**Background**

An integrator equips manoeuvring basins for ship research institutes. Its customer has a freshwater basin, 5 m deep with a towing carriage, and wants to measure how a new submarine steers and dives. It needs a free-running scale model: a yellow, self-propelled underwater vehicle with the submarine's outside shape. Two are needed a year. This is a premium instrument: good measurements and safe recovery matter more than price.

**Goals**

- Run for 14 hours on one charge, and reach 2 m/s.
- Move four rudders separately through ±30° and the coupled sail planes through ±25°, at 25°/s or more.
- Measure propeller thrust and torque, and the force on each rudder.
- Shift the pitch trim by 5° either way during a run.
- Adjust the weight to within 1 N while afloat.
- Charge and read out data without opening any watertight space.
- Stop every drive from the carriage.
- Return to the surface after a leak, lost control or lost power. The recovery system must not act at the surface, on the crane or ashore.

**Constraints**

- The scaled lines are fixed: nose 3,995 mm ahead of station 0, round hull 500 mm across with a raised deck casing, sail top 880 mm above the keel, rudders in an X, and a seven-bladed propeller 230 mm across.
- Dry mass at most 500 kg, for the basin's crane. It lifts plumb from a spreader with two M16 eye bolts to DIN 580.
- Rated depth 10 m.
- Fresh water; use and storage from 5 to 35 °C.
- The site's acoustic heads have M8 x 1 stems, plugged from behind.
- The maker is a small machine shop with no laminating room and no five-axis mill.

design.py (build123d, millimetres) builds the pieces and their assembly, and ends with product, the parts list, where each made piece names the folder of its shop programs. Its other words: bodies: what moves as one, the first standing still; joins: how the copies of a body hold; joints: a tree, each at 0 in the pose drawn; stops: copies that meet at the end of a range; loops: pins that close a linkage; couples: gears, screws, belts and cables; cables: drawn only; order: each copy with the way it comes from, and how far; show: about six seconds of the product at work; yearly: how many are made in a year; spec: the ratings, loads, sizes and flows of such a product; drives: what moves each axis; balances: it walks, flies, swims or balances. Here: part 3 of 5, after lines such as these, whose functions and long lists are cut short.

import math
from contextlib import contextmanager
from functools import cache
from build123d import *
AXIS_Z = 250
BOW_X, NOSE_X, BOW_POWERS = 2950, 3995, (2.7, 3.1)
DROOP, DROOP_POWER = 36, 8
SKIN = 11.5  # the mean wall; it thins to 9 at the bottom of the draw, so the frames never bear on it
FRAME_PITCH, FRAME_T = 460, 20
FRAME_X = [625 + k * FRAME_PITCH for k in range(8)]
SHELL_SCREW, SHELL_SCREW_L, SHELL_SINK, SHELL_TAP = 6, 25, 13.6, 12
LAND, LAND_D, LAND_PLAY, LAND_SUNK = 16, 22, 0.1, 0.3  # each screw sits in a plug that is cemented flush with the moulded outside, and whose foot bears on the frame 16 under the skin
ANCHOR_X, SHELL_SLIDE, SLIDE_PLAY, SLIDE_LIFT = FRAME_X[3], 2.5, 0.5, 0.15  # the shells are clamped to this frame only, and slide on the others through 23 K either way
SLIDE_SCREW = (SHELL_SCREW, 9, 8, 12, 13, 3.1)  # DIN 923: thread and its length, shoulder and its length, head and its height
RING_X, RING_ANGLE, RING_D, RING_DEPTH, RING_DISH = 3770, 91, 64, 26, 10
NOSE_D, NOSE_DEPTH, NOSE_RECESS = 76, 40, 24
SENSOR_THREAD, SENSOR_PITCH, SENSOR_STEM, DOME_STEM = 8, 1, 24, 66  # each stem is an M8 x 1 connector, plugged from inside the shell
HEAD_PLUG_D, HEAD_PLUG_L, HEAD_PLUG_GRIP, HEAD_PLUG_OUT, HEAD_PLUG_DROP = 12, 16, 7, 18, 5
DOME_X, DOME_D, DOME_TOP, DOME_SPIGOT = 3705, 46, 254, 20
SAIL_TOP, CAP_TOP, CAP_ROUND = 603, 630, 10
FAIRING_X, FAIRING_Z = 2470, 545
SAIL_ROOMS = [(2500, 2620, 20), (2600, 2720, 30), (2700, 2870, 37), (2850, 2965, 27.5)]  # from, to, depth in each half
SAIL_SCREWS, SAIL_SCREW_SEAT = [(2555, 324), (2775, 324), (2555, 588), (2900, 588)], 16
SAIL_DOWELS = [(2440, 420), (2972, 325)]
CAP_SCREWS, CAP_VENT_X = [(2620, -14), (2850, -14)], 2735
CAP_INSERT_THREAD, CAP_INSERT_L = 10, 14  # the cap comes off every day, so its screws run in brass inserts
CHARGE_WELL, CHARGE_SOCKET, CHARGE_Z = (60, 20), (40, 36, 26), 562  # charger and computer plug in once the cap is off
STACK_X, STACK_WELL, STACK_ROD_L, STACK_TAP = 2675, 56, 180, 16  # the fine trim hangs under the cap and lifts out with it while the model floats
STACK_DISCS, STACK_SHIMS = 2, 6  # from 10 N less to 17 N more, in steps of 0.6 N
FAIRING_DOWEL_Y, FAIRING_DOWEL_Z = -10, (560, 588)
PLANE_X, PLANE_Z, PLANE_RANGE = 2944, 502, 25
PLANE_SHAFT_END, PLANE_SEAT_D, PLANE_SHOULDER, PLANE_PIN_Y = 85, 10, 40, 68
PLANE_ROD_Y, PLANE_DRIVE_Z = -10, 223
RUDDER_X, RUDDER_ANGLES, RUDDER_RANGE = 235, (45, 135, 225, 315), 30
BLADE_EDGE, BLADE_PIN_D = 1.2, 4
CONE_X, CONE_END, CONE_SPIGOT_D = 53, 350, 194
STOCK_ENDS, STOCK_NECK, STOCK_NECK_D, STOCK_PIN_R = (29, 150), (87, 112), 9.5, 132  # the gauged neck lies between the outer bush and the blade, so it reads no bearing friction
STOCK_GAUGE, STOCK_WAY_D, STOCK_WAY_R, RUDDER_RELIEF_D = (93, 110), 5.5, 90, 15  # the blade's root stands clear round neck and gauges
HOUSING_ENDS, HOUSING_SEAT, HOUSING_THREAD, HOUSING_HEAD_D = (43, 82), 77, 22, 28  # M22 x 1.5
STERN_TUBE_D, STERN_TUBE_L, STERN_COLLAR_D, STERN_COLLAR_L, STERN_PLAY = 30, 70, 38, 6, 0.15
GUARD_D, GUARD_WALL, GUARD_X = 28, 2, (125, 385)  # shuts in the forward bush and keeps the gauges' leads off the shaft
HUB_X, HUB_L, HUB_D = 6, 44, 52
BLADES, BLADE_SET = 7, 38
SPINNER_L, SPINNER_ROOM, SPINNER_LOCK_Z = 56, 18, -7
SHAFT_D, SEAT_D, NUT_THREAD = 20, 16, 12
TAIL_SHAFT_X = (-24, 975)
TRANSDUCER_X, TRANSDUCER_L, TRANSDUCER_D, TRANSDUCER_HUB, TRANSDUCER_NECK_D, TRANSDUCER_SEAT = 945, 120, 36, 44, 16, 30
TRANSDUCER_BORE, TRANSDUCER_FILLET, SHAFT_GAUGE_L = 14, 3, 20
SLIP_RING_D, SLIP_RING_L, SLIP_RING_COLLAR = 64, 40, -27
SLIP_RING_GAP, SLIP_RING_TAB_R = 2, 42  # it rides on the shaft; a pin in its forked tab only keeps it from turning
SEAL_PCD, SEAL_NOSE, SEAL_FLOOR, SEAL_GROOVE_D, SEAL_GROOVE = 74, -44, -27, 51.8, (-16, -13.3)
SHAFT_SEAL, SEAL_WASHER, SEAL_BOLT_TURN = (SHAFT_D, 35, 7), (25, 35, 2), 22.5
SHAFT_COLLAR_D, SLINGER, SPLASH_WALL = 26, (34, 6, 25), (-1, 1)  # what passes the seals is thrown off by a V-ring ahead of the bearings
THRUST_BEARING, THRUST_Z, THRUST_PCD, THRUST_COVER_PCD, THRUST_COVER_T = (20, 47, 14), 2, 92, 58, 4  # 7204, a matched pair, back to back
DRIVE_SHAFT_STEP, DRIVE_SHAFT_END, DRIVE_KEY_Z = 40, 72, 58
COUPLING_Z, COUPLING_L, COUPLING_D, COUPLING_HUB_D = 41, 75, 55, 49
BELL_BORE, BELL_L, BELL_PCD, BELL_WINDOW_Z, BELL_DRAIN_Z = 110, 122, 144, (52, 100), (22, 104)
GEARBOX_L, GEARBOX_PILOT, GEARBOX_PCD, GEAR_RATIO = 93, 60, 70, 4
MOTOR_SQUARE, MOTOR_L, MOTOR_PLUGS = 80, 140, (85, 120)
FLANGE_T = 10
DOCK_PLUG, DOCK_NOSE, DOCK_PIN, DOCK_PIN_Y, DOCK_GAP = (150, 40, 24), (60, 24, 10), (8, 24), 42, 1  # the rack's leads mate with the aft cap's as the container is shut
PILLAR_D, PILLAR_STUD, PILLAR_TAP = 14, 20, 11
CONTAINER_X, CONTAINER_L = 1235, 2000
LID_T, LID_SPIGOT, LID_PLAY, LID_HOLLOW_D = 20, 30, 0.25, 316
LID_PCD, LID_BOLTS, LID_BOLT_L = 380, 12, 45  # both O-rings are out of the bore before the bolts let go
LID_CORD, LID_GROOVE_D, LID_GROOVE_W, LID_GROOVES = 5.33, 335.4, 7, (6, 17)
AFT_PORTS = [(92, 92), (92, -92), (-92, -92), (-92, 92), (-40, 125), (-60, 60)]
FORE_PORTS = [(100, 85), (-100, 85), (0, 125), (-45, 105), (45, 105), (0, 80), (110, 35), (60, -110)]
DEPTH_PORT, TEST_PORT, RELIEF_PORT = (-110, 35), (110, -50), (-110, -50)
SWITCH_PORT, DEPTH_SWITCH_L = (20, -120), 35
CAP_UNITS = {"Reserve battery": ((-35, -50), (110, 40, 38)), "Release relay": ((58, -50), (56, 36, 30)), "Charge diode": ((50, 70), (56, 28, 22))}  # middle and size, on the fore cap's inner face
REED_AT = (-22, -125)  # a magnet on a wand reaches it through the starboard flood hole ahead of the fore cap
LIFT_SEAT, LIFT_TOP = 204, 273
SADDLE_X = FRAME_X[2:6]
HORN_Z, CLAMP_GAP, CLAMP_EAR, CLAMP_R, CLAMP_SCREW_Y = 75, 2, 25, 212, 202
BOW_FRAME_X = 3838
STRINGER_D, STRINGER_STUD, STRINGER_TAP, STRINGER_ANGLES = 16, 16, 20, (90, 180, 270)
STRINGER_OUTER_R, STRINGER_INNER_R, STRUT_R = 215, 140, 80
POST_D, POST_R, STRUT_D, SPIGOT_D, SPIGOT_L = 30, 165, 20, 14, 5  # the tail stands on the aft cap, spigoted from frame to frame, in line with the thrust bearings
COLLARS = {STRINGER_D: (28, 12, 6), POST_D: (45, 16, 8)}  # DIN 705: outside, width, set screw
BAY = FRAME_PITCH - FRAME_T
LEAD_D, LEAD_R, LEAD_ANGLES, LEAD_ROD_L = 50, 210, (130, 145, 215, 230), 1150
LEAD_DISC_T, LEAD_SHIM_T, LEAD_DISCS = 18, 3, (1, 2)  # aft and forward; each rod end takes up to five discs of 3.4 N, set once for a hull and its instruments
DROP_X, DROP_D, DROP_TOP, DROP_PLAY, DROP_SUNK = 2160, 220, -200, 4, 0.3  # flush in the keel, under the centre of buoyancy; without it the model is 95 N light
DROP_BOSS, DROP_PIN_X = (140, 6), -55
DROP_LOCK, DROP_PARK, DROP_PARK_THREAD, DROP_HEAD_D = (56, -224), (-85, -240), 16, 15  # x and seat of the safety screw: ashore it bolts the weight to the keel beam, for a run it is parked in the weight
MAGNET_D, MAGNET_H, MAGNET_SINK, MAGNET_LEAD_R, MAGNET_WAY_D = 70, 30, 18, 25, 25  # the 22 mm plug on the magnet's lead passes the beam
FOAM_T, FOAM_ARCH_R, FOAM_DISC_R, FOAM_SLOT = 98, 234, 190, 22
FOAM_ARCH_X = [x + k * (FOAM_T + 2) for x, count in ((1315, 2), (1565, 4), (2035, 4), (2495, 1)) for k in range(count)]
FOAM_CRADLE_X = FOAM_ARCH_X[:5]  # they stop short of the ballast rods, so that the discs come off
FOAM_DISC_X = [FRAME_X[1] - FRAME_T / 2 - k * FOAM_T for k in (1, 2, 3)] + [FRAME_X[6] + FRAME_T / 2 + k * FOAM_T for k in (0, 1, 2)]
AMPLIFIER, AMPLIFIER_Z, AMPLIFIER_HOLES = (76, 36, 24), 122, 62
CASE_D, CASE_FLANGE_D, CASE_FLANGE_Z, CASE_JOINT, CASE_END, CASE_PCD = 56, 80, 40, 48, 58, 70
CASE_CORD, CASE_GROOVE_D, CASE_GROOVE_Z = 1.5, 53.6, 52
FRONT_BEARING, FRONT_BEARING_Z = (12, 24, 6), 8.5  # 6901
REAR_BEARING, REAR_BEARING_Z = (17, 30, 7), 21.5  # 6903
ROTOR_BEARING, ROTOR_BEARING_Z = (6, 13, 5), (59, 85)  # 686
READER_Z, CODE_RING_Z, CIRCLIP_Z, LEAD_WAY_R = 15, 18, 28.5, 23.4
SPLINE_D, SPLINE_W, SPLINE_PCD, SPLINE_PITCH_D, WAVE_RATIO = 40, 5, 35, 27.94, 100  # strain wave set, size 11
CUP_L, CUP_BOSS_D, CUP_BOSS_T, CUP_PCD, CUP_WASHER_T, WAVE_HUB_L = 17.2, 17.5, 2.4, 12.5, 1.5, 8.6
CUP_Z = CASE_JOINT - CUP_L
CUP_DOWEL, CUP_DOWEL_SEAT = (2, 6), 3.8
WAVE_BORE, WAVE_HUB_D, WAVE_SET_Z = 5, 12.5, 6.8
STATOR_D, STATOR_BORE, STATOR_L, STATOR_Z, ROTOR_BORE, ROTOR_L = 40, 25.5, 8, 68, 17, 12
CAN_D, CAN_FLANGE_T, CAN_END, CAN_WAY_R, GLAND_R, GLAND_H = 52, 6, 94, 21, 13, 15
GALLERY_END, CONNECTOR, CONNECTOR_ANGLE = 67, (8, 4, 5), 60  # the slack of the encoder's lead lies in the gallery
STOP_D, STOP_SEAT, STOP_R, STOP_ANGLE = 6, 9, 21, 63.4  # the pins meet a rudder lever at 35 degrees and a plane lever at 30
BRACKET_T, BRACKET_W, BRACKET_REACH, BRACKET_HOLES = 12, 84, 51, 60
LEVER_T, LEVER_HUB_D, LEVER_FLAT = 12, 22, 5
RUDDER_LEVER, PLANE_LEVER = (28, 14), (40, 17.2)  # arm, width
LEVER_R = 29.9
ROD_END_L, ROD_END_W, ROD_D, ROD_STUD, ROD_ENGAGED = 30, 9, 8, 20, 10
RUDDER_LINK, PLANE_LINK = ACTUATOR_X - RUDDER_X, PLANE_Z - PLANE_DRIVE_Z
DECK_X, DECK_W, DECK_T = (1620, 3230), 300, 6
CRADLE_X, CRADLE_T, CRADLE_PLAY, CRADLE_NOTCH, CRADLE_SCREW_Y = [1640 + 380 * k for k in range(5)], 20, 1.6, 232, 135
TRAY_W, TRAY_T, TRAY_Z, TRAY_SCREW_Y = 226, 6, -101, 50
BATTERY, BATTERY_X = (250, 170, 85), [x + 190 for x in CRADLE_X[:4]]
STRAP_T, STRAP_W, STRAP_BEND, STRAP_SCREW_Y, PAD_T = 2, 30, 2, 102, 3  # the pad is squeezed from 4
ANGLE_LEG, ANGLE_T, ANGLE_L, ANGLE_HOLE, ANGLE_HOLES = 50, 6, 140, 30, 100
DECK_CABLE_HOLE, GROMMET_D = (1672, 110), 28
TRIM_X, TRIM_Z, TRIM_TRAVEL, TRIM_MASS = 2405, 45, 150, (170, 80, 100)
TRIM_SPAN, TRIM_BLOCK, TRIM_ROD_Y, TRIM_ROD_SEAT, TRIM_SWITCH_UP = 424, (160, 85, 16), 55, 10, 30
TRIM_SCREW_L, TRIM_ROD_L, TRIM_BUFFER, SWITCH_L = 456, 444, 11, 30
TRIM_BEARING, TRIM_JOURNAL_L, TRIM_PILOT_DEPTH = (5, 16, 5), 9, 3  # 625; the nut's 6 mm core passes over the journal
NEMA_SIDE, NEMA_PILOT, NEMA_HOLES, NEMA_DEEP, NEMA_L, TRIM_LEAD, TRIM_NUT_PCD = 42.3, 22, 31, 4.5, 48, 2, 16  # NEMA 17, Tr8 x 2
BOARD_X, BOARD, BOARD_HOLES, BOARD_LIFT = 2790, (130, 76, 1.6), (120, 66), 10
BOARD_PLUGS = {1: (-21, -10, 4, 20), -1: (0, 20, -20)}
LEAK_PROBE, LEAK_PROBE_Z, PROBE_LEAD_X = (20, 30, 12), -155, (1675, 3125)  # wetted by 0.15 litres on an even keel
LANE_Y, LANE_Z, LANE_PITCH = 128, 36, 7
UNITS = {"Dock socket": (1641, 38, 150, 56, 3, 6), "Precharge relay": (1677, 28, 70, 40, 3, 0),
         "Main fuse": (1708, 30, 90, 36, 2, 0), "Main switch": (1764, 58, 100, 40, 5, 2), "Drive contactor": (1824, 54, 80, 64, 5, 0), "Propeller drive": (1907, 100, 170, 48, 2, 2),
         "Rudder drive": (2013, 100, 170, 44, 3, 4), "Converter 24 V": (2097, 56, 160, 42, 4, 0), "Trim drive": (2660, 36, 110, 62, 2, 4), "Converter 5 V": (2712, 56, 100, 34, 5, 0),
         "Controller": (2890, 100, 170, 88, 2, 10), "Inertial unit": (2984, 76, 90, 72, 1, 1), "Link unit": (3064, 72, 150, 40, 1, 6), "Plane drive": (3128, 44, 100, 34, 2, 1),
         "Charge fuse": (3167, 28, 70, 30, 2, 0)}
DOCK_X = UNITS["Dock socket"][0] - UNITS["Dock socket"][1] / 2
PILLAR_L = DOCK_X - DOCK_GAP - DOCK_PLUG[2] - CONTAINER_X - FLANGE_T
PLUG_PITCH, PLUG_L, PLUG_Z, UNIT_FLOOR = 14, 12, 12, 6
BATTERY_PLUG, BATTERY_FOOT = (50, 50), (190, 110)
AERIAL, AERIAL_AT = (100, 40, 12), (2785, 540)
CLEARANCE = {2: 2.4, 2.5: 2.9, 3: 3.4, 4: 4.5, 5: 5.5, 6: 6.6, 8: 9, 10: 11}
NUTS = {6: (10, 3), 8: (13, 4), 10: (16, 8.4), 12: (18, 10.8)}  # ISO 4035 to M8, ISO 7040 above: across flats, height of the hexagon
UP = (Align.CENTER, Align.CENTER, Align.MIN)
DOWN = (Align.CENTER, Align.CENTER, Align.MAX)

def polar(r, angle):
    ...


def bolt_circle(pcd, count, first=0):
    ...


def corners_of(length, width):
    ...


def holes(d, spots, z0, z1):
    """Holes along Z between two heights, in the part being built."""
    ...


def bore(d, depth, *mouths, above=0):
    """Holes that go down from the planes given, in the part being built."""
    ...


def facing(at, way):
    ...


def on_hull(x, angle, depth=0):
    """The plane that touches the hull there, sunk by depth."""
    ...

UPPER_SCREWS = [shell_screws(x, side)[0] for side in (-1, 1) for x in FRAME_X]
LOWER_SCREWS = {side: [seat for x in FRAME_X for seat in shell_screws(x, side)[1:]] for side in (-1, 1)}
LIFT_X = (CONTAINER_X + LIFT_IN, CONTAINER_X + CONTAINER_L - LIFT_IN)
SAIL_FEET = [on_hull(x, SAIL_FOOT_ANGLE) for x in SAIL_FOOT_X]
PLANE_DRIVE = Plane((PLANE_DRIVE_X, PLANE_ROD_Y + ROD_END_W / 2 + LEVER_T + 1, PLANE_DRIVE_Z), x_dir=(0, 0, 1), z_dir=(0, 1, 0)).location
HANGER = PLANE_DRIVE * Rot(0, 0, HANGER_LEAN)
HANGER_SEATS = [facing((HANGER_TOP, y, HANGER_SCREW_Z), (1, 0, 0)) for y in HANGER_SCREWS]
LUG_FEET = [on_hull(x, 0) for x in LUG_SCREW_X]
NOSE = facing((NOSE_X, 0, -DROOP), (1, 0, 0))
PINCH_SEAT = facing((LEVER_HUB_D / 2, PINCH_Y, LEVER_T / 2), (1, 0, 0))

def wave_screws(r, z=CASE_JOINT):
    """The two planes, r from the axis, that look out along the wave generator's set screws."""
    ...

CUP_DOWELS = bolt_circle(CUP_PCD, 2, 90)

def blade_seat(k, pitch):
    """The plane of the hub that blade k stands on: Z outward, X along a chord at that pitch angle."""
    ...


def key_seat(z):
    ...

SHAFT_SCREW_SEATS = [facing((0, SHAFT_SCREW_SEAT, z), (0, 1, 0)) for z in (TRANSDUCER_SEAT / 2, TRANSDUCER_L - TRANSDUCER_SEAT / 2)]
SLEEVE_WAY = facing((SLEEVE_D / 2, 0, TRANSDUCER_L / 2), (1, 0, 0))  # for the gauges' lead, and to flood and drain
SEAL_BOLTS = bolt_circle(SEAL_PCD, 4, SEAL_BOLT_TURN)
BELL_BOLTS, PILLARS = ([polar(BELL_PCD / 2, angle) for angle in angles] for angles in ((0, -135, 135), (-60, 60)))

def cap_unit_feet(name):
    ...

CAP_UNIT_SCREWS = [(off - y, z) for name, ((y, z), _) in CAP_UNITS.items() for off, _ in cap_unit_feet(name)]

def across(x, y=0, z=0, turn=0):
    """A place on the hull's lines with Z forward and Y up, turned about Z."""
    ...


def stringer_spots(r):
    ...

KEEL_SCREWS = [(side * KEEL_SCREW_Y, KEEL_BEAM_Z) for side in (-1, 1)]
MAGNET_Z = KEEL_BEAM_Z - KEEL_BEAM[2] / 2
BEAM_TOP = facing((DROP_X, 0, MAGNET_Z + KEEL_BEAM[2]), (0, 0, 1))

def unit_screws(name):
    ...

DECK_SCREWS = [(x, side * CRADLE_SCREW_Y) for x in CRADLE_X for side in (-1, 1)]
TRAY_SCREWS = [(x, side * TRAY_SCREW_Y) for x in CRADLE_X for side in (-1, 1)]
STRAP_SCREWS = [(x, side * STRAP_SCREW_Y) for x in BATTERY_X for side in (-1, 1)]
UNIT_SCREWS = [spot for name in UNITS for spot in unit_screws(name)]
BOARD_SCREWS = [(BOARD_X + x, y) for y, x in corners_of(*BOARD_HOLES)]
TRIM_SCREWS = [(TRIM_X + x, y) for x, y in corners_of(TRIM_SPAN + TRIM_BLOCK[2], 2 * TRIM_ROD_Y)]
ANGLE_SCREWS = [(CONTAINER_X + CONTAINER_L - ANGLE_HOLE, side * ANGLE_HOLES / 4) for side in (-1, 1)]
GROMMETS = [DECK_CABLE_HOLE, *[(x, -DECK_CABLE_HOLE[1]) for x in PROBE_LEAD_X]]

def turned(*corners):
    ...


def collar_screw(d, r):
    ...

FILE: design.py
def make_propeller_motor():
    with BuildPart() as part:
        with BuildSketch(Plane.XY.offset(GEARBOX_L)):
            RectangleRounded(MOTOR_SQUARE, MOTOR_SQUARE, 8)
        extrude(amount=MOTOR_L)
        with Locations(*[facing((0, MOTOR_SQUARE / 2, GEARBOX_L + z), (0, 1, 0)) for z in MOTOR_PLUGS]):
            Cylinder(10, PLUG_L, align=UP)
        with Locations((0, 0, GEARBOX_L)):
            add(turned((0, 0), (19.06, 0), (19.06, 16), (45, 16), (45, 96), (15.06, 96), (15.06, 120), (0, 120)), mode=Mode.SUBTRACT)
    return part.part


def make_propeller_rotor():
    return turned(*[(d, GEARBOX_L + z) for d, z in ((0, -55), (19, -55), (19, 16.1), (44, 16.1), (44, 95.9), (15, 95.9), (15, 118), (0, 118))])


def make_slip_ring_stator():
    with BuildPart() as part:
        add(turned((30.06, 0), (SLIP_RING_D, 0), (SLIP_RING_D, SLIP_RING_L, 1), (30.06, SLIP_RING_L), (30.06, SLIP_RING_L - 6), (37, SLIP_RING_L - 6), (37, 6), (30.06, 6)))
        with BuildSketch():
            with Locations((0, SLIP_RING_TAB_R - 4)):
                Rectangle(18, 20)
            with Locations((0, SLIP_RING_TAB_R + 4)):
                SlotOverall(20, STOP_D + 1.6, rotation=90, mode=Mode.SUBTRACT)
        extrude(amount=2)
    return part.part


def make_slip_ring_rotor():
    with BuildPart() as part:
        add(turned((SHAFT_D, SLIP_RING_COLLAR - 4), (30, SLIP_RING_COLLAR - 4), (30, 6.1), (36, 6.1), (36, SLIP_RING_L - 6.1), (30, SLIP_RING_L - 6.1), (30, SLIP_RING_L), (SHAFT_D, SLIP_RING_L)))
        bore(4, 8, facing((15, 0, SLIP_RING_COLLAR), (1, 0, 0)))
    return part.part


def make_trim_motor():
    with BuildPart() as part:
        Box(NEMA_SIDE, NEMA_SIDE, NEMA_L, align=DOWN)
        chamfer(part.edges().filter_by(Axis.Z), 4)
        Cylinder(NEMA_PILOT / 2, 2, align=UP)
        add(turned((0, 2), (8.06, 2), (8.06, -9), (26.4, -9), (26.4, -39), (8.06, -39), (8.06, -46), (0, -46)), mode=Mode.SUBTRACT)
        holes(3, corners_of(NEMA_HOLES, NEMA_HOLES), -NEMA_DEEP, 0)
    return part.part


def make_trim_screw():
    """Ordered cut to length, its end turned to a journal under the thread's root for the steady bearing."""
    journal, step = TRIM_BEARING[0], TRIM_SCREW_L - TRIM_JOURNAL_L
    return turned((0, -45), (8, -45), (8, -38.9), (26, -38.9), (26, -9.1), (8, -9.1), (8, step, 1), (journal, step), (journal, TRIM_SCREW_L, 0.4), (0, TRIM_SCREW_L))


def make_trim_nut():
    with BuildPart() as part:
        add(turned((8, -3.5), (22, -3.5), (22, 0), (10.2, 0), (10.2, 11.5), (8, 11.5)))
        holes(3.5, bolt_circle(TRIM_NUT_PCD, 4), -3.5, 0)
    return part.part


def plugs(name, side):
    """Where the leads leave a unit's plugs on that side."""
    x, length, width, _, port, starboard = UNITS[name]
    count = port if side > 0 else starboard
    row = min(count, length // PLUG_PITCH)
    return [(x + (k % row - (row - 1) / 2) * PLUG_PITCH, side * (width / 2 + PLUG_L), PLUG_Z + k // row * PLUG_PITCH) for k in range(count)]


def boxed(middle, size, screws, sockets=(), floor=UNIT_FLOOR):
    """A unit in its case, with counterbored feet and keyed plugs."""
    with BuildPart() as part:
        with Locations((middle, 0, 0)):
            Box(*size, align=UP)
        fillet(part.edges().filter_by(Axis.Z), 3)
        holes(CLEARANCE[4], screws, 0, floor)
        holes(10, screws, floor, size[2])
        for x, y, z in sockets:
            with Locations((x, y - math.copysign(PLUG_L / 2, y), z)):
                Box(PLUG_PITCH - 3, PLUG_L, PLUG_PITCH - 4)
    return part.part


def make_unit(name):
    return boxed(UNITS[name][0], UNITS[name][1:4], unit_screws(name), plugs(name, 1) + plugs(name, -1))


def make_cap_unit(name):
    return boxed(0, CAP_UNITS[name][1], cap_unit_feet(name))


DOCK_Z = PILLARS[0][1]


def dock_nose(face, play, mode):
    """The contact block and its two guide pins, or the room for them, in the part being built."""
    with Locations(face):
        Box(*[size + play for size in DOCK_NOSE], align=UP, mode=mode)
        with Locations((-DOCK_PIN_Y, 0), (DOCK_PIN_Y, 0)):
            add(turned((0, 0), (DOCK_PIN[0] + play, 0), (DOCK_PIN[0] + play, DOCK_PIN[1], 3), (0, DOCK_PIN[1])), mode=mode)


def make_dock_plug():
    with BuildPart() as part:
        add(boxed(0, DOCK_PLUG, [(y, 0) for y, _ in PILLARS]))
        dock_nose(Plane.XY.offset(DOCK_PLUG[2]), 0, Mode.ADD)
    return part.part


def make_dock_socket():
    # its insert floats 2 mm each way
    with BuildPart() as part:
        add(make_unit("Dock socket"))
        dock_nose(across(DOCK_X, 0, DOCK_Z), 0.2, Mode.SUBTRACT)
    return part.part


def make_battery():
    with BuildPart() as part:
        Box(*BATTERY, align=UP)
        fillet(part.edges().filter_by(Axis.X), 4)
        with Locations(facing((0, *BATTERY_PLUG), (1, 0, 0))):
            Cylinder(10, BATTERY[0] + 2 * PLUG_L)
        with BuildSketch():  # its stacking foot
            RectangleRounded(BATTERY_FOOT[0] - 0.6, BATTERY_FOOT[1] - 0.6, 20)
        extrude(amount=-5)
    return part.part


# ======== Where each copy sits, what holds it, and the order of work
# Screws and studs in metal go in with medium thread lock, and the socket plug with thread sealant; neither is listed as a join
places, bodies, order = {}, {"hull": []}, []
joins, joints, loops, couples, drives, stops, cables, actuators, head_plugs = [], [], [], [], [], [], [], [], []
benches = [order]
AFT, FORE, PORT, STARBOARD, ABOVE, BELOW = (-1, 0, 0), (1, 0, 0), (0, 1, 0), (0, -1, 0), (0, 0, 1), (0, 0, -1)
FLIP, ALONG_X, ALONG_Y = Rot(0, 180, 0), Rot(0, 90, 0), Rot(-90, 0, 0)
HULL = Location()


def up(z):
    return Pos(0, 0, z)


def spot(point):
    return [round(value, 3) for value in Vector(point) + (0, 0, AXIS_Z)]


def heading(way):
    return [round(value, 6) for value in (Plane(way).z_dir if isinstance(way, Location) else Vector(way).normalized())]


def last(name, back=0):
    return f"{name}-{len(places[name]) - back}"


def put(parts, *where, way=1, travel=60, body="hull", **joined):
    """Fit a piece, or a unit's parts (name: body), at each place. It comes down its own Z (way 1), up it (-1) or from the side given."""
    parts, steps = {parts: body} if isinstance(parts, str) else parts, {}
    for place in where:
        side = tuple(heading(Plane(place).z_dir * way if way in (1, -1) else way))
        for name, carrier in parts.items():
            places.setdefault(name, []).append(up(AXIS_Z) * place)
            bodies.setdefault(carrier, []).append(last(name))
            steps.setdefault(side, []).append(last(name))
        joins.extend([last(next(iter(parts))), other, how] for how, other in joined.items())
    benches[-1] += [{"put": copies, "from": list(side), "travel": travel} for side, copies in steps.items()]


def by_way_of(*moves):
    benches[-1][-1] = {"put": benches[-1][-1]["put"], "path": list(moves)}


@contextmanager
def aside(name, way, travel):
    """What is put inside is built on the bench, and then fitted as one."""
    benches.append([])
    yield
    order.append({"group": name, "steps": benches.pop()})
    benches[-1].append({"put": ["@" + name], "from": heading(way), "travel": travel})


def screws(d, length, *where, body="hull"):
    put(f"Screw M{d}x{length}", *where, travel=length + 2, body=body)


def pattern(base, spots, z, turn=Rot()):
    return [base * Pos(x, y, z) * turn for x, y in spots]


def bearing(size, place, body, shaft, housing, way=1, outer="press"):
    put({f"Bearing {size} inner ring": body, f"Bearing {size} outer ring": "hull"}, place, way=way, press=shaft)
    joins.append([last(f"Bearing {size} outer ring"), housing, outer])


def cross_pin(d, length, place, body, *through):
    put(f"Spring pin {d}x{length}", place * up(-length / 2), travel=length + 10, body=body)
    joins.extend([last(f"Spring pin {d}x{length}"), other, "press"] for other in through)


def hinge(body, place, on="hull", **more):
    joints.append({"name": body, "type": "hinge", "on": on, "moves": body, "at": spot(place.position), "axis": heading(place), **more})


def fit_actuator(name, at, bracket, bracket_at, can_turn=0):
    """A sealed actuator on its bracket: frameless motor, strain wave gear, absolute encoder."""
    crank, rotor, can = f"{name} crank", f"{name} rotor", at * Rot(0, 0, can_turn)
    put("Actuator case", at)
    actuators.append((at, can))
    case, own = last("Actuator case"), lambda piece: f"{piece}-{len(places['Actuator case'])}"
    bearing(6901, at * up(FRONT_BEARING_Z), crank, own("Output shaft"), case)
    put("Encoder reader", at * up(READER_Z), glue=case)
    with aside(f"{name} output", at, 80):
        put("Output shaft", at, body=crank)
        put("Cup dowel", *pattern(at, CUP_DOWELS, CUP_Z - CUP_DOWEL_SEAT), travel=10, body=crank, press=own("Output shaft"))
        put("Encoder ring", at * up(CODE_RING_Z), way=-1, body=crank, glue=own("Output shaft"))
    bearing(6903, at * up(REAR_BEARING_Z), crank, own("Output shaft"), case)
    put("Circlip", at * up(CIRCLIP_Z))
    put("Flexspline", at * up(CASE_JOINT), body=crank)
    put("Cup washer", at * up(CUP_Z + CUP_BOSS_T), body=crank)
    screws(2, 8, *pattern(at, bolt_circle(CUP_PCD, 6), CUP_Z + CUP_BOSS_T + CUP_WASHER_T), body=crank)
    put("Circular spline", at * up(CASE_JOINT))
    with aside(f"{name} rotor", at, 40):
        put("Rotor shaft", at, body=rotor)
        put("Actuator motor rotor", at * up(STATOR_Z - 2), body=rotor, glue=own("Rotor shaft"))
        bearing(686, at * up(ROTOR_BEARING_Z[1]), rotor, own("Rotor shaft"), own("Actuator can"))
        bearing(686, at * up(ROTOR_BEARING_Z[0]), rotor, own("Rotor shaft"), own("Bearing shield"), way=-1)
        put("Bearing shield", at, way=-1)
        put("Wave generator", at * up(CASE_JOINT), way=-1, body=rotor)
        put("Set screw M2x4", *[at * seat.location for seat in wave_screws(WAVE_BORE / 2 + 4)], travel=25, body=rotor)
    screws(2.5, 16, *pattern(at, bolt_circle(SPLINE_PCD, 6), CASE_END))
    put("Actuator O-ring", at * up(CASE_GROOVE_Z + 1))
    put("Encoder connector", at * Rot(0, 0, -CONNECTOR_ANGLE) * Pos(0, LEAD_WAY_R, CASE_END), glue=case)
    with aside(f"{name} can", at, 60):  # the cable is spliced to the stator before that is glued in; its pigtail plugs into the encoder's connector as the can goes on
        put("Actuator can", can)
        put("Actuator motor stator", at * up(STATOR_Z), way=-1, glue=own("Actuator can"))
        put("Cable gland", can * Pos(GLAND_R, 0, CAN_END))
    screws(4, 12, *pattern(at, bolt_circle(CASE_PCD, 4), CASE_JOINT + CAN_FLANGE_T))
    put("Actuator seal", at, way=-1, press=case)
    put(f"Spring pin {STOP_D}x16", *pattern(at, [polar(STOP_R, side * STOP_ANGLE) for side in (-1, 1)], -STOP_SEAT), way=-1, press=case)
    put(bracket, bracket_at, way=-1)
    screws(4, 25, *pattern(at, bolt_circle(CASE_PCD, 4, 45), CASE_JOINT + CAN_FLANGE_T))
    hinge(crank, at)
    hinge(rotor, at)
    couples.append({"follows": rotor, "drive": crank, "ratio": -WAVE_RATIO, "between": [own("Wave generator"), own("Flexspline")], "unit": True})
    drives.append({"joint": name, "by": [own("Actuator motor stator"), own("Actuator motor rotor")], "rated": 5, "peak": 11, "speed": 30})


def bracket_screws(bracket):
    screws(6, 30, *pattern(bracket, [(-BRACKET_REACH - FRAME_T, side * BRACKET_HOLES / 2) for side in (-1, 1)], CASE_FLANGE_Z - BRACKET_T / 2, FLIP * ALONG_X))


def fit_pushrod(name, piece, at, link):
    """From the lever on the blade's shaft to the actuator's crank; Y lies along the pivots."""
    rod = f"{name} rod"
    put(piece, at, body=rod)
    for end, carrier in ((at * FLIP, name), (at * up(link), f"{name} crank")):
        put("Jam nut", end * up(-ROD_END_L - NUTS[6][1]), body=rod)
        put({"Rod end": rod, "Rod end ball": carrier}, end)
    hinge(rod, at * ALONG_Y, on=name)  # both ends are balls that swing in one plane
    loops.append({"between": [rod, f"{name} crank"], "at": spot((at * up(link)).position), "axis": heading(at * ALONG_Y)})


def lever_screw(lever_at, body, travel=22):
    put("Screw M6x20", lever_at * PINCH_SEAT.location, travel=travel, body=body)


def fit_end_cap(piece, at, ports):
    put(piece, at)
    for z in LID_GROOVES:
        put("Cap O-ring", at * up(z + LID_GROOVE_W / 2))
    outside = [Pos(0, y, z) * at * up(-LID_T) * FLIP for y, z in ports]
    put("Bulkhead socket", *outside)
    put("Cable plug", *outside)
    put("Depth sensor", Pos(0, *DEPTH_PORT) * at)


def fit_head(piece, at, stem=SENSOR_STEM, **joined):
    """A transducer from outside the shell, and its cable's plug from inside."""
    put(piece, at, travel=stem + 10, **joined)
    put("Head plug", at * up(-stem), way=-1, travel=10)
    head_plugs.append(at * up(-stem - HEAD_PLUG_DROP))


def anchored(seats, wanted=True):
    return [seat.location for seat in seats if (abs(seat.origin.X - ANCHOR_X) < FRAME_T) == wanted]


def fit_shell(piece, seats):
    put(piece, HULL)
    put("Anchor land", *anchored(seats), travel=LAND + 2, glue=last(piece))
    put("Sliding land", *anchored(seats, False), travel=LAND + 2, glue=last(piece))


def screw_shell(seats):
    put("Shell screw", *[seat * up((2.24 * SHELL_SCREW - SHELL_SINK) / 2 - LAND_SUNK) for seat in anchored(seats)], travel=30)
    put("Shell shoulder screw", *[seat * up(SLIDE_SCREW[3] - LAND) for seat in anchored(seats, False)], travel=30)


def fit_stringers(piece, x, r, way):
    put(piece, *pattern(across(x), stringer_spots(r), way * FRAME_T / 2, FLIP if way < 0 else Rot()), travel=STRINGER_STUD + 2)


def fit_foam(x, way, d, discs, rod, foam, collar):
    """Stringers from the frame at x, and foam discs on them behind collars."""
    fit_stringers(rod, x, STRINGER_INNER_R, way)
    for disc_x in discs:
        put(foam, across(disc_x), way=way, travel=BAY + 20)
    seats = pattern(across(x), stringer_spots(STRINGER_INNER_R)[::2], way * (FRAME_T / 2 + len(discs) * FOAM_T), FLIP if way < 0 else Rot())
    put(collar, *seats, travel=BAY / 2)
    put(f"Set screw M{COLLARS[d][2]}x8", *[seat * collar_screw(d, d / 2 + 8).location for seat in seats], travel=12)

def frame_screws(x, spots, way):
    screws(8, 35, *pattern(across(x), spots, way * FRAME_T / 2, FLIP if way < 0 else Rot()))


# ---- Container
AFT_END, FORE_END = across(CONTAINER_X), across(CONTAINER_X + CONTAINER_L) * FLIP
put("Container tube", AFT_END)
put("Container rim", AFT_END, FORE_END, way=-1, weld="Container tube-1")  # one tight fillet all round

# ---- Rack, on the fore cap
TRIM = across(TRIM_X, 0, TRIM_Z)
TRIM_ENDS = (TRIM * up(-TRIM_SPAN / 2), TRIM * up(TRIM_SPAN / 2) * FLIP)
TRIM_RODS = [(side * TRIM_ROD_Y, 0) for side in (-1, 1)]
PROBE_SEATS = (across(CRADLE_X[0] - CRADLE_T / 2, 0, LEAK_PROBE_Z) * FLIP, across(CRADLE_X[-1] + CRADLE_T / 2, 0, LEAK_PROBE_Z))
with aside("rack", FORE, DECK_X[1] - DECK_X[0] + 50):
    put("Battery tray", up(TRAY_Z))
    put("Rack cradle", *[across(x) for x in CRADLE_X[:-1]], way=BELOW, travel=120)
    put("Rack hanger", across(CRADLE_X[-1]), way=BELOW, travel=120)
    screws(6, 20, *pattern(HULL, TRAY_SCREWS, TRAY_Z))
    for toward_cap in PROBE_SEATS:
        put("Leak probe", toward_cap)
        screws(4, 12, toward_cap * up(UNIT_FLOOR / 2))
    put("Battery", *[Pos(x, 0, TRAY_Z) for x in BATTERY_X], travel=120)
    for k, x in enumerate(BATTERY_X):
        put("Battery pad", Pos(x, 0, TRAY_Z + BATTERY[2]), glue=f"Battery-{k + 1}")
    put("Battery strap", *[Pos(x, 0, TRAY_Z) for x in BATTERY_X], travel=120)
    screws(4, 8, *pattern(HULL, STRAP_SCREWS, TRAY_Z + STRAP_T))
    with aside("deck", ABOVE, 40):
        put("Rack deck", HULL)
        put("Grommet", *pattern(HULL, GROMMETS, 0), travel=20, snap="Rack deck-1")
        with aside("trim slide", ABOVE, 40):
            put("Trim block", TRIM_ENDS[0])
            put({"Trim motor": "hull", "Trim screw": "trim screw"}, TRIM_ENDS[0] * up(-TRIM_BLOCK[2]), way=-1, travel=TRIM_SCREW_L + 10)
            screws(3, 20, *pattern(TRIM_ENDS[0], corners_of(NEMA_HOLES, NEMA_HOLES), 0))
            put("Guide rod", *pattern(TRIM_ENDS[0], TRIM_RODS, -TRIM_ROD_SEAT))
            put("Trim buffer", *pattern(TRIM_ENDS[0], TRIM_RODS, 0), travel=TRIM_SCREW_L, glue="Trim block-1")
            with aside("trim mass", FORE, TRIM_SPAN):
                put("Trim mass", TRIM, body="trim mass")
                for end in (TRIM, TRIM * FLIP):
                    put("Bush 12x12", *pattern(end, TRIM_RODS, TRIM_MASS[2] / 2), body="trim mass", press="Trim mass-1")
                put("Trim nut", TRIM * up(-TRIM_MASS[2] / 2), way=-1, body="trim mass")
                screws(3, 10, *pattern(TRIM * FLIP, bolt_circle(TRIM_NUT_PCD, 4), TRIM_MASS[2] / 2 + 3.5), body="trim mass")
            put("Trim buffer", *pattern(TRIM_ENDS[1], TRIM_RODS, 0), way=-1, glue="Trim block-2")
            put("Trim block", TRIM_ENDS[1], way=-1)
            bearing(625, TRIM_ENDS[1] * up(TRIM_PILOT_DEPTH - TRIM_BLOCK[2]), "trim screw", "Trim screw-1", "Trim block-2", way=-1, outer="glue")
            put("Limit switch", *[end * Pos(0, TRIM_SWITCH_UP, TRIM_BUFFER - 1) for end in TRIM_ENDS], travel=35)
            put("Switch nut", *[end * Pos(0, TRIM_SWITCH_UP, 0) for end in TRIM_ENDS], travel=20)
        screws(6, 20, *pattern(HULL, TRIM_SCREWS, -DECK_T, FLIP))
        put("Standoff", *pattern(HULL, BOARD_SCREWS, 0))
        put("Safety board", Pos(BOARD_X, 0, BOARD_LIFT) * Rot(0, 0, 90))
        screws(3, 6, *pattern(HULL, BOARD_SCREWS, BOARD_LIFT + BOARD[2]))
        for unit in UNITS:
            put(unit, HULL, travel=100)
        screws(4, 12, *pattern(HULL, UNIT_SCREWS, UNIT_FLOOR))
    screws(6, 20, *pattern(HULL, DECK_SCREWS, 0))
    with aside("fore cap", FORE, 100):
        fit_end_cap("Fore cap", FORE_END, FORE_PORTS)
        put("Depth switch", Pos(0, *SWITCH_PORT) * FORE_END)
        for unit, (middle, _) in CAP_UNITS.items():
            put(unit, Pos(0, *middle) * FORE_END)
        screws(4, 12, *pattern(FORE_END, CAP_UNIT_SCREWS, UNIT_FLOOR))
        put("Reed switch", Pos(0, *REED_AT) * FORE_END, glue="Fore cap-1")
        put("Rack angle", Plane(FORE_END.position, x_dir=AFT, z_dir=PORT).location, way=AFT)
        screws(6, 16, *pattern(FORE_END, [(side * ANGLE_HOLES / 2, ANGLE_HOLE) for side in (-1, 1)], ANGLE_T))
    screws(6, 12, *pattern(HULL, ANGLE_SCREWS, ANGLE_T))
    by_way_of([0, 0, 60], [-30, 0, 0], [0, 0, 200])
joints.append({"name": "trim mass", "type": "slide", "on": "hull", "moves": "trim mass", "at": spot(TRIM.position), "axis": heading(FORE), "range": [-TRIM_TRAVEL, TRIM_TRAVEL]})
hinge("trim screw", TRIM)
couples.append({"follows": "trim screw", "drive": "trim mass", "ratio": -360 / TRIM_LEAD, "between": ["Trim screw-1", "Trim nut-1"], "unit": True})
drives.append({"joint": "trim mass", "by": ["Trim motor-1", "Trim screw-1"], "rated": 150, "peak": 200, "speed": 10})
stops += [{"joint": "trim mass", "at": -TRIM_TRAVEL, "between": ["Bush 12x12-4", "Trim buffer-1"]}, {"joint": "trim mass", "at": TRIM_TRAVEL, "between": ["Bush 12x12-1", "Trim buffer-4"]}]

# ---- Propeller drive, on the aft cap
LINE, DOCK = across(0), AFT_END * Pos(0, DOCK_Z, FLANGE_T + PILLAR_L)
with aside("aft cap", AFT, BELL_L + GEARBOX_L + MOTOR_L + 20):
    fit_end_cap("Aft cap", AFT_END, AFT_PORTS)
    with aside("thrust block", FORE, 240):
        put("Drive shaft", AFT_END, body="propeller")
        put("Slinger", AFT_END * up(SPLASH_WALL[0]), travel=100, body="propeller", press="Drive shaft-1")
        put("Thrust housing", AFT_END, travel=100)
        for k in range(2):
            bearing(7204, AFT_END * up(THRUST_Z + k * THRUST_BEARING[2]), "propeller", "Drive shaft-1", "Thrust housing-1")
        BEARINGS_END = AFT_END * up(THRUST_Z + 2 * THRUST_BEARING[2])
        put("Shaft nut", BEARINGS_END, body="propeller")
        put("Thrust cover", BEARINGS_END)
        screws(4, 12, *pattern(BEARINGS_END, bolt_circle(THRUST_COVER_PCD, 4), THRUST_COVER_T))
    screws(6, 20, *pattern(AFT_END, bolt_circle(THRUST_PCD, 4, 45), FLANGE_T))
    put("Key", AFT_END * key_seat(DRIVE_KEY_Z).location, travel=20, body="propeller")
    put("Coupling", AFT_END * up(COUPLING_Z), body="propeller")
    with aside("gearmotor", FORE, 130):
        put("Motor bell", AFT_END)
        put({"Gearbox housing": "hull", "Gearbox output": "propeller", "Propeller motor": "hull", "Propeller motor rotor": "propeller rotor"}, AFT_END * up(BELL_L))
        screws(6, 20, *pattern(AFT_END, bolt_circle(GEARBOX_PCD, 4, 45), BELL_L - FLANGE_T, FLIP))
    screws(6, 20, *pattern(AFT_END, BELL_BOLTS, FLANGE_T))
    put("Dock pillar", *pattern(AFT_END, PILLARS, FLANGE_T), travel=PILLAR_STUD + 2)
    put("Dock plug", DOCK)
    screws(4, 12, *pattern(AFT_END, PILLARS, FLANGE_T + PILLAR_L + UNIT_FLOOR))
    put("Set screw M6x8", *[AFT_END * Pos(0, d / 2 + 8, z) * ALONG_Y for d, z in zip((SEAT_D, SHAFT_D), BELL_WINDOW_Z)], body="propeller")
    with aside("shaft seals", AFT, 200):
        put("Seal housing", AFT_END)
        put("Seal housing O-ring", AFT_END * up(sum(SEAL_GROOVE) / 2))
        INNER_SEAL = AFT_END * up(SEAL_FLOOR - SHAFT_SEAL[2])
        put("Shaft seal", INNER_SEAL, way=-1, press="Seal housing-1")
        put("Seal washer", INNER_SEAL * FLIP)  # it backs the outer seal, and the room between the lips is packed with grease
        put("Shaft seal", INNER_SEAL * up(-SEAL_WASHER[2] - SHAFT_SEAL[2]), way=-1, press="Seal housing-1")
    screws(6, 20, *pattern(AFT_END, SEAL_BOLTS, -LID_T - FLANGE_T, FLIP))
for end in (AFT_END, FORE_END):
    screws(8, LID_BOLT_L, *pattern(end, bolt_circle(LID_PCD, LID_BOLTS, 15), -LID_T, FLIP))
put("Test plug", Pos(0, *TEST_PORT) * FORE_END * up(-LID_T) * FLIP)
put("Relief valve", Pos(0, *RELIEF_PORT) * FORE_END * up(-LID_T) * FLIP)
hinge("propeller", AFT_END)
hinge("propeller rotor", AFT_END * up(BELL_L + GEARBOX_L))
couples.append({"follows": "propeller rotor", "drive": "propeller", "ratio": GEAR_RATIO, "between": ["Propeller motor rotor-1", "Gearbox output-1"], "unit": True})
drives.append({"joint": "propeller", "by": ["Propeller motor-1", "Propeller motor rotor-1"], "rated": 8, "peak": 18, "speed": 4200})

# ---- Saddles and ballast
put("Saddle", *[across(x) for x in SADDLE_X], way=BELOW, travel=300)
put("Saddle clamp", *[across(x) for x in SADDLE_X], way=ABOVE, travel=150, clamp="Container tube-1")
screws(8, 45, *[Pos(x, side * CLAMP_SCREW_Y, HORN_Z + CLAMP_GAP + CLAMP_EAR) for x in SADDLE_X for side in (-1, 1)])
put("Lifting socket", *[Pos(x, 0, LIFT_SEAT) for x in LIFT_X])
with aside("keel beam", BELOW, 80):
    put("Keel beam", HULL)
    put(f"Spring pin {BLADE_PIN_D}x16", BEAM_TOP.location * Pos(DROP_PIN_X, 0, -16), press="Keel beam-1")
    put("Drop magnet", Pos(DROP_X, 0, MAGNET_Z), way=-1)
    put("Magnet screw", BEAM_TOP.location * up((2.24 * 8 - MAGNET_SINK) / 2), travel=30)
screws(6, 30, *pattern(across(SADDLE_X[1]), KEEL_SCREWS, -FRAME_T / 2, FLIP), *pattern(across(SADDLE_X[2]), KEEL_SCREWS, FRAME_T / 2))
LEAD_SPOTS = [polar(LEAD_R, angle) for angle in LEAD_ANGLES]
for y, z in LEAD_SPOTS:
    put("Ballast bar", *[across(x + FRAME_T / 2, y, z) for x in SADDLE_X[1:-1]], way=(0, y, z))
put("Ballast rod", *pattern(across(SADDLE_X[2]), LEAD_SPOTS, LEAD_ROD_L / 2), travel=40)
ROD_SEATS = pattern(across(SADDLE_X[1]), LEAD_SPOTS, -FRAME_T / 2, FLIP), pattern(across(SADDLE_X[-1]), LEAD_SPOTS, FRAME_T / 2)
for seats, count in zip(ROD_SEATS, LEAD_DISCS):
    for k in range(count):
        put("Trim disc", *[seat * up(k * LEAD_DISC_T) for seat in seats], travel=120)
    put("Nut M10", *[seat * up(count * LEAD_DISC_T) for seat in seats], travel=120)

# ---- Frames, buoyancy and the wet shaft line
put("Tail post", *pattern(AFT_END, stringer_spots(POST_R), -LID_T, FLIP), travel=STRINGER_STUD + 2)
fit_stringers("Stringer", SADDLE_X[-1], STRINGER_OUTER_R, 1)
put("Foam arch", *[across(x) for x in FOAM_ARCH_X], way=ABOVE, travel=260, glue="Container tube-1")
put("Foam arch", *[across(x, turn=180) for x in FOAM_CRADLE_X], way=BELOW, travel=260, glue="Container tube-1")
SLIP_RING = across(FRAME_X[1] + FRAME_T / 2 + SLIP_RING_GAP)
put({"Slip ring stator": "hull", "Slip ring rotor": "propeller"}, SLIP_RING, way=-1, travel=110)
put("Set screw M4x5", SLIP_RING * Pos(SHAFT_D / 2 + 5, 0, SLIP_RING_COLLAR) * ALONG_X, travel=10, body="propeller")
TRANSDUCER = across(TRANSDUCER_X)
SHAFT_SCREWS = [TRANSDUCER * seat.location for seat in SHAFT_SCREW_SEATS]
with aside("transducer", AFT, 60):
    put("Transducer", TRANSDUCER, body="propeller")
    put("Shaft gauge", TRANSDUCER * up((TRANSDUCER_L - SHAFT_GAUGE_L) / 2), way=ABOVE, travel=30, body="propeller", glue="Transducer-1")
    put("Overload sleeve", TRANSDUCER, way=-1, travel=TRANSDUCER_L + 10, body="propeller", glue="Transducer-1")
    put("Lead grommet", TRANSDUCER * SLEEVE_WAY.location, travel=10, body="propeller", glue="Overload sleeve-1")
put("Shaft screw", SHAFT_SCREWS[1], body="propeller")
with aside("aft frame", AFT, 200):
    put("Aft frame", across(FRAME_X[1]))
    put(f"Spring pin {STOP_D}x16", across(FRAME_X[1] + FRAME_T / 2 - STOP_SEAT, 0, SLIP_RING_TAB_R), press="Aft frame-1")
frame_screws(FRAME_X[1], stringer_spots(POST_R), -1)
fit_foam(FRAME_X[1], -1, POST_D, FOAM_DISC_X[:3], "Tail stringer", "Tail foam", "Tail collar")
with aside("bow framing", FORE, 200):  # it comes off as one, by three screws, to let the rack out
    put("Fore frame", across(FRAME_X[6]))
    fit_foam(FRAME_X[6], 1, STRINGER_D, FOAM_DISC_X[3:], "Bow stringer", "Foam disc", "Collar")
    put("Bow frame", across(BOW_FRAME_X))
    frame_screws(BOW_FRAME_X, stringer_spots(STRINGER_INNER_R), 1)
frame_screws(FRAME_X[6], stringer_spots(STRINGER_OUTER_R), 1)

# ---- Tail
RUDDERS = {f"rudder {k + 1}": Plane((RUDDER_X, 0, 0), x_dir=FORE, z_dir=(0, *polar(1, angle))).location for k, angle in enumerate(RUDDER_ANGLES)}
AMPLIFIER_AT, AMPLIFIER_SCREWS = across(FRAME_X[0] - FRAME_T / 2, 0, AMPLIFIER_Z) * FLIP, [(side * AMPLIFIER_HOLES / 2, 0) for side in (-1, 1)]
with aside("tail", AFT, 780):
    put("Tail cone", across(0, turn=45))
    with aside("stern tube", AFT, STERN_TUBE_L + 10):
        put("Stern tube", across(CONE_X), glue="Tail cone-1")
        put("Stern bush", across(CONE_X) * FLIP, across(CONE_X + STERN_TUBE_L), press="Stern tube-1")
    put("Shaft guard", LINE, travel=CONE_END - GUARD_X[0] + 10, glue="Tail cone-1")
    put("Tail strut", *pattern(LINE, bolt_circle(2 * STRUT_R, 4), CONE_END))
    put("Tail frame", across(FRAME_X[0]))
    frame_screws(FRAME_X[0], bolt_circle(2 * STRUT_R, 4), 1)
    put("Gauge amplifier", AMPLIFIER_AT)
    screws(4, 12, *pattern(AMPLIFIER_AT, AMPLIFIER_SCREWS, UNIT_FLOOR))
    for rudder, stock in RUDDERS.items():
        tiller, crank = stock * up(LEVER_R), stock * Pos(RUDDER_LINK, 0, LEVER_R)
        hinge(rudder, stock * up(HOUSING_SEAT), range=[-RUDDER_RANGE, RUDDER_RANGE])
        with aside(f"{rudder} housing", stock, 60):
            put("Stock housing", stock)
            put("Bush 12x12", stock * up(HOUSING_ENDS[1]), stock * up(HOUSING_ENDS[0]) * FLIP, press=last("Stock housing"))
        with aside(f"{rudder} linkage", FORE, 520):
            fit_pushrod(rudder, "Rudder pushrod", tiller * Pos(0, RUDDER_LEVER[0], -ROD_END_W / 2) * across(0), RUDDER_LINK)
            for lever_at, carrier, shaft in ((tiller, rudder, "Rudder stock"), (crank, f"{rudder} crank", "Output shaft")):
                put("Rudder lever", lever_at, body=carrier, clamp=f"{shaft}-{len(places['Stock housing'])}")
                put("Pivot screw", lever_at * Pos(0, RUDDER_LEVER[0], -ROD_END_W) * FLIP, travel=22, body=carrier)
        with aside(f"{rudder} stock", stock, 80):
            put("Rudder stock", stock, body=rudder)
            put("Stock gauge", stock * up(STOCK_GAUGE[0]), way=heading(stock * ALONG_Y), body=rudder, glue=last("Rudder stock"))
        lever_screw(tiller, rudder, 250)
    for rudder, stock in RUDDERS.items():
        drive = stock * Pos(RUDDER_LINK, 0, LEVER_R + LEVER_T + 1)
        with aside(f"{rudder} actuator", stock, 160):
            fit_actuator(rudder, drive, "Actuator bracket", drive)
        bracket_screws(drive)
        lever_screw(drive * up(-LEVER_T - 1), f"{rudder} crank")
frame_screws(FRAME_X[0], stringer_spots(STRINGER_INNER_R), -1)
put("Tail shaft", LINE, way=-1, travel=TAIL_SHAFT_X[1], body="propeller")  # in through the stern bushes once the tail is on, and out before it comes off, so it never hangs on the transducer
put("Shaft screw", SHAFT_SCREWS[0], travel=FOAM_DISC_R + 40, body="propeller")

# ---- Shell
for side, half in ((-1, "Starboard shell"), (1, "Port shell")):
    with aside(half.lower(), (0, side, 0), 300):
        fit_shell(half, LOWER_SCREWS[side])
        put("Bow ring", on_hull(RING_X, side * RING_ANGLE).location, glue=last(half))
        fit_head("Position transducer", on_hull(RING_X, side * RING_ANGLE, RING_DISH).location * Rot(0, 0, 90 * side))
        if side < 0:
            put("Nose insert", NOSE.location, glue=last(half))
            fit_head("Nose sensor", across(NOSE_X - NOSE_RECESS, 0, -DROOP, 90))
    screw_shell(LOWER_SCREWS[side])
put("Drop weight", Pos(DROP_X, 0, 0), way=-1, magnet="Drop magnet-1")
put("Safety screw", Pos(DROP_X + DROP_PARK[0], 0, DROP_PARK[1]) * FLIP)

# ---- Upper shell, with the sail and the planes' drive
SAIL_JOINT, CHARGER = Plane.XZ.location, Pos(CAP_VENT_X, CHARGE_SOCKET[1] / 2 - CHARGE_WELL[1], CHARGE_Z)
PLANE_SHAFT = Plane((PLANE_X, 0, PLANE_Z), x_dir=BELOW, z_dir=PORT).location
PLANE_ROD = Pos(PLANE_X - PLANE_LEVER[0], PLANE_ROD_Y, PLANE_Z) * FLIP
PLANE_TILLER, PLANE_CRANK = PLANE_SHAFT * up(PLANE_ROD_Y - ROD_END_W / 2 - LEVER_T), PLANE_DRIVE * up(-1) * FLIP
hinge("sail planes", PLANE_SHAFT, range=[-PLANE_RANGE, PLANE_RANGE])
with aside("upper shell", ABOVE, 500):
    fit_shell("Upper shell", UPPER_SCREWS)
    put("Starboard sail", HULL)
    put("Cap insert", *pattern(HULL, CAP_SCREWS, SAIL_TOP), travel=CAP_INSERT_L + 2)
    screws(8, 35, *[foot.location * FLIP * up(SKIN + 0.3) for foot in SAIL_FEET])
    put("Bush 12x9", PLANE_SHAFT * up(-SAIL_ROOMS[-1][2]), press="Starboard sail-1")
    put("Aerial", Pos(AERIAL_AT[0], -SAIL_ROOMS[2][2], AERIAL_AT[1]) * ALONG_Y, glue="Starboard sail-1")
    put("Charging socket", CHARGER, way=PORT, glue="Starboard sail-1")
    put("Pin 6x20", *pattern(SAIL_JOINT, SAIL_DOWELS, -10), way=-1, press="Starboard sail-1")  # the dowels are m6, drawn at nominal size, and shut in by the next piece
    put("Pin 4x16", *[across(FAIRING_X - 8, FAIRING_DOWEL_Y, z) for z in FAIRING_DOWEL_Z], way=-1, press="Starboard sail-1")
    put("Deck lug", HULL)
    screws(5, 25, *[foot.location * FLIP * up(SKIN + 0.03) for foot in LUG_FEET])
    put("Dome", HULL, glue="Upper shell-1")
    fit_head("Link transducer", Pos(DOME_X, 0, DOME_TOP), DOME_STEM, glue="Dome-1")
    with aside("plane actuator", BELOW, PLANE_LINK + 40):
        fit_actuator("sail planes", PLANE_DRIVE, "Plane bracket", HANGER, can_turn=180)
        put("Plane lever", PLANE_CRANK, body="sail planes crank", clamp=last("Output shaft"))
        lever_screw(PLANE_CRANK, "sail planes crank")
        with aside("plane pushrod", STARBOARD, 20):
            fit_pushrod("sail planes", "Plane pushrod", PLANE_ROD, PLANE_LINK)
        put("Pivot screw", PLANE_ROD * up(PLANE_LINK) * ALONG_Y * FLIP * up(ROD_END_W / 2), travel=22, body="sail planes crank")
        put("Bracket washer", *[HANGER * seat.location for seat in HANGER_SEATS])
    screws(8, 45, *[HANGER * seat.location * FLIP * up(BRACKET_T) for seat in HANGER_SEATS])
    put("Plane lever", PLANE_TILLER, body="sail planes", clamp="Plane shaft-1")
    by_way_of([0, 0, 30], [0, 60, 0])  # in above the rod end, then down behind it
    put("Plane shaft", PLANE_SHAFT, travel=120, body="sail planes")
    lever_screw(PLANE_TILLER, "sail planes")
    put("Pivot screw", PLANE_ROD * ALONG_Y * up(ROD_END_W / 2), travel=22, body="sail planes")
    with aside("port sail", PORT, 100):
        put("Port sail", HULL)
        put("Bush 12x9", PLANE_SHAFT * up(SAIL_ROOMS[-1][2]) * FLIP, press="Port sail-1")
    screws(6, 30, *pattern(SAIL_JOINT, SAIL_SCREWS, -SAIL_SCREW_SEAT, FLIP))
screw_shell(UPPER_SCREWS)
put("Marker plug", Pos(LIFT_X[0], 0, LIFT_TOP))
put("Socket plug", Pos(LIFT_X[1], 0, LIFT_TOP))

# ---- Sail top, planes, rudders and propeller
STACK = Pos(STACK_X, 0, SAIL_TOP) * FLIP
with aside("sail cap", ABOVE, STACK_ROD_L):
    put("Sail cap", HULL)
    put("Fine trim rod", STACK * up(STACK_ROD_L - STACK_TAP), travel=STACK_TAP + 2)
    stacked = 0
    for weight, thickness in [("Trim disc", LEAD_DISC_T)] * STACK_DISCS + [("Fine trim disc", LEAD_SHIM_T)] * STACK_SHIMS:
        put(weight, STACK * up(stacked), travel=STACK_ROD_L)
        stacked += thickness
    put("Nut M10", STACK * up(stacked), travel=STACK_ROD_L)
screws(6, 30, *pattern(HULL, CAP_SCREWS, CAP_TOP - CAP_ROUND))
put("Sail fairing", HULL, way=AFT, travel=200, glue="Starboard sail-1")
for way in (STARBOARD, PORT):
    root = Plane(PLANE_SHAFT.position, x_dir=FORE, z_dir=way).location
    put("Sail plane", root, body="sail planes")
    cross_pin(BLADE_PIN_D, 16, root * up(PLANE_PIN_Y) * ALONG_Y, "sail planes", last("Sail plane"), "Plane shaft-1")
for k, (rudder, stock) in enumerate(RUDDERS.items()):
    put("Rudder", stock, travel=80, body=rudder)
    cross_pin(BLADE_PIN_D, 20, stock * up(STOCK_PIN_R) * ALONG_Y, rudder, last("Rudder"), f"Rudder stock-{k + 1}")
put("Key", LINE * key_seat(HUB_X + HUB_L / 2).location, travel=20, body="propeller")
with aside("propeller", AFT, 90):
    put("Propeller hub", across(HUB_X), body="propeller")
    put("Propeller blade", *[across(HUB_X) * blade_seat(k, BLADE_SET).location for k in range(BLADES)], travel=10, body="propeller", solder="Propeller hub-1")
put("Propeller washer", across(HUB_X) * FLIP, body="propeller")
put("Propeller nut", across(HUB_X - 2.5) * FLIP, body="propeller")
put("Propeller cone", across(HUB_X), way=-1, body="propeller")
put("Set screw M4x16", across(HUB_X) * Pos(0, NUTS[NUT_THREAD][0] / 2 + 16, SPINNER_LOCK_Z) * ALONG_Y, travel=20, body="propeller")


# ======== Cables
# Each is drawn on its shortest way, without its ties or the service loop that lets a cap or the upper shell come away
def cable(d, *corners, finish="black rubber", on=("hull", "hull")):
    """A cable along straight runs, with a bend of four diameters' radius at each corner where there is room."""
    points = [Vector(corner) for corner in corners]
    through = [(points[0], points[1] - points[0])]
    for a, b, c in zip(points, points[1:], points[2:]):
        room = min((b - a).length * (0.9 if a is points[0] else 0.48), (c - b).length * (0.9 if c is points[-1] else 0.48))
        reach = min(max(4 * d * math.tan(math.radians((b - a).get_angle(c - b)) / 2), d), room)
        through += [(b - (b - a).normalized() * reach, b - a), (b + (c - b).normalized() * reach, c - b)]
    through.append((points[-1], points[-1] - points[-2]))
    cables.append({"d": d, "finish": finish, "through": [[on[k > 2], spot(point), heading(way)] for k, (point, way) in enumerate(through)]})


free_plugs = {(name, side): plugs(name, side) for name in UNITS for side in (-1, 1)}
free_plugs.update({("Safety board", side): [(BOARD_X + x, side * (BOARD[0] / 2 - 3), BOARD_LIFT + 4.5) for x in row] for side, row in BOARD_PLUGS.items()})
lanes = {side: [(side * (LANE_Y + LANE_PITCH * (k % 3)), LANE_Z + LANE_PITCH * (k // 3)) for k in range(24)] for side in (-1, 1)}


def lead(d, side, aft, fore, finish="grey rubber"):
    """A lead along the deck's edge, from a unit or a list of corners aft to one forward."""
    start = [free_plugs[aft, side].pop(0)] if isinstance(aft, str) else aft
    end = [free_plugs[fore, side].pop()] if isinstance(fore, str) else fore
    (x0, _, z0), (x1, _, z1) = start[-1], end[0]
    y, z = lanes[side].pop(0) if x1 - x0 > 200 else (side * (LANE_Y - LANE_PITCH), None)
    run = [(x0 + 60, y, z), (x1 - 60, y, z)] if z else []
    cable(d, *start, *[(x0, y, z0)] * (len(start) == 1), *run, *[(x1, y, z1)] * (len(end) == 1), *end, finish=finish)


def from_aft_cap(port, reach=-2):
    return [(CONTAINER_X + reach, *port), (CONTAINER_X + reach + 50, *port), (MOTOR_TOPS[0][0] - 70, port[0], 95 + port[1] / 10)]


def to_fore_cap(port, reach=-2):
    return [(CONTAINER_X + CONTAINER_L - reach - back, *port) for back in (35, 0)]


def from_cap_unit(name, along, way):
    """A lead's first run out of a unit on the fore cap: from its aft face (way 0), or up (1) or down (-1) from its side."""
    (y, z), (_, width, height) = CAP_UNITS[name]
    start = Vector(CONTAINER_X + CONTAINER_L - height + 8 * abs(way), y + along, z + way * width / 2)
    return [tuple(start), tuple(start + ((0, 0, 16 * way) if way else (-26, 0, 0)))]


def from_leak_probe(k):
    x, y = (PROBE_SEATS[k] * up(LEAK_PROBE[2] - 3)).position.X, -DECK_CABLE_HOLE[1] - 2
    return [(x, -LEAK_PROBE[0] / 2, LEAK_PROBE_Z + 5), (x, -75, -135), (x, y, -95), (PROBE_LEAD_X[k], y, -80), (PROBE_LEAD_X[k], y, LANE_Z)]


POWER, SIGNAL, RED = 1, -1, "red rubber"
BATTERY_ENDS = [(x + way * (BATTERY[0] / 2 + PLUG_L), BATTERY_PLUG[0], TRAY_Z + BATTERY_PLUG[1]) for x in BATTERY_X for way in (-1, 1)]
MOTOR_TOPS = [(CONTAINER_X + BELL_L + GEARBOX_L + z, 0, MOTOR_SQUARE / 2 + PLUG_L) for z in MOTOR_PLUGS]
PLANE_PORT, AERIAL_PORT, DOME_PORT, *BOW_PORTS, CHARGE_PORT, MAGNET_PORT = FORE_PORTS
for k in (1, 3, 5):
    cable(8, *BATTERY_ENDS[k:k + 2], finish=RED)
lead(7, POWER, [BATTERY_ENDS[0], (DECK_CABLE_HOLE[0] - 12, *BATTERY_ENDS[0][1:]), (*DECK_CABLE_HOLE, BATTERY_ENDS[0][2]), (*DECK_CABLE_HOLE, 62),
                (UNITS["Main fuse"][0] + PLUG_PITCH / 2, LANE_Y - LANE_PITCH, 62)], "Main fuse", RED)
for d, source, load in [(7, "Main fuse", "Main switch"), (7, "Main switch", "Drive contactor"), (7, "Drive contactor", "Propeller drive"), (7, "Drive contactor", "Converter 24 V"), (7, "Main switch", "Converter 5 V"),
                        (6, "Rudder drive", "Converter 24 V"), (5, "Converter 24 V", "Trim drive"), (4, "Converter 5 V", "Safety board"), (5, "Converter 24 V", "Plane drive"), (4, "Drive contactor", "Safety board"),
                        (4, "Precharge relay", "Main switch"), (4, "Precharge relay", "Drive contactor"), (4, "Precharge relay", "Safety board"),
                        (5, "Converter 5 V", "Controller"), (4, "Converter 5 V", "Inertial unit"), (4, "Converter 5 V", "Link unit"), (7, "Main switch", "Charge fuse")]:
    lead(d, POWER, source, load, RED)
CHARGE_PLUG = free_plugs["Charge fuse", POWER].pop()
cable(6, CHARGE_PLUG, (CHARGE_PLUG[0], 75, PLUG_Z), (CHARGE_PLUG[0], 66, 58), *from_cap_unit("Charge diode", -8, 0)[::-1], finish=RED)
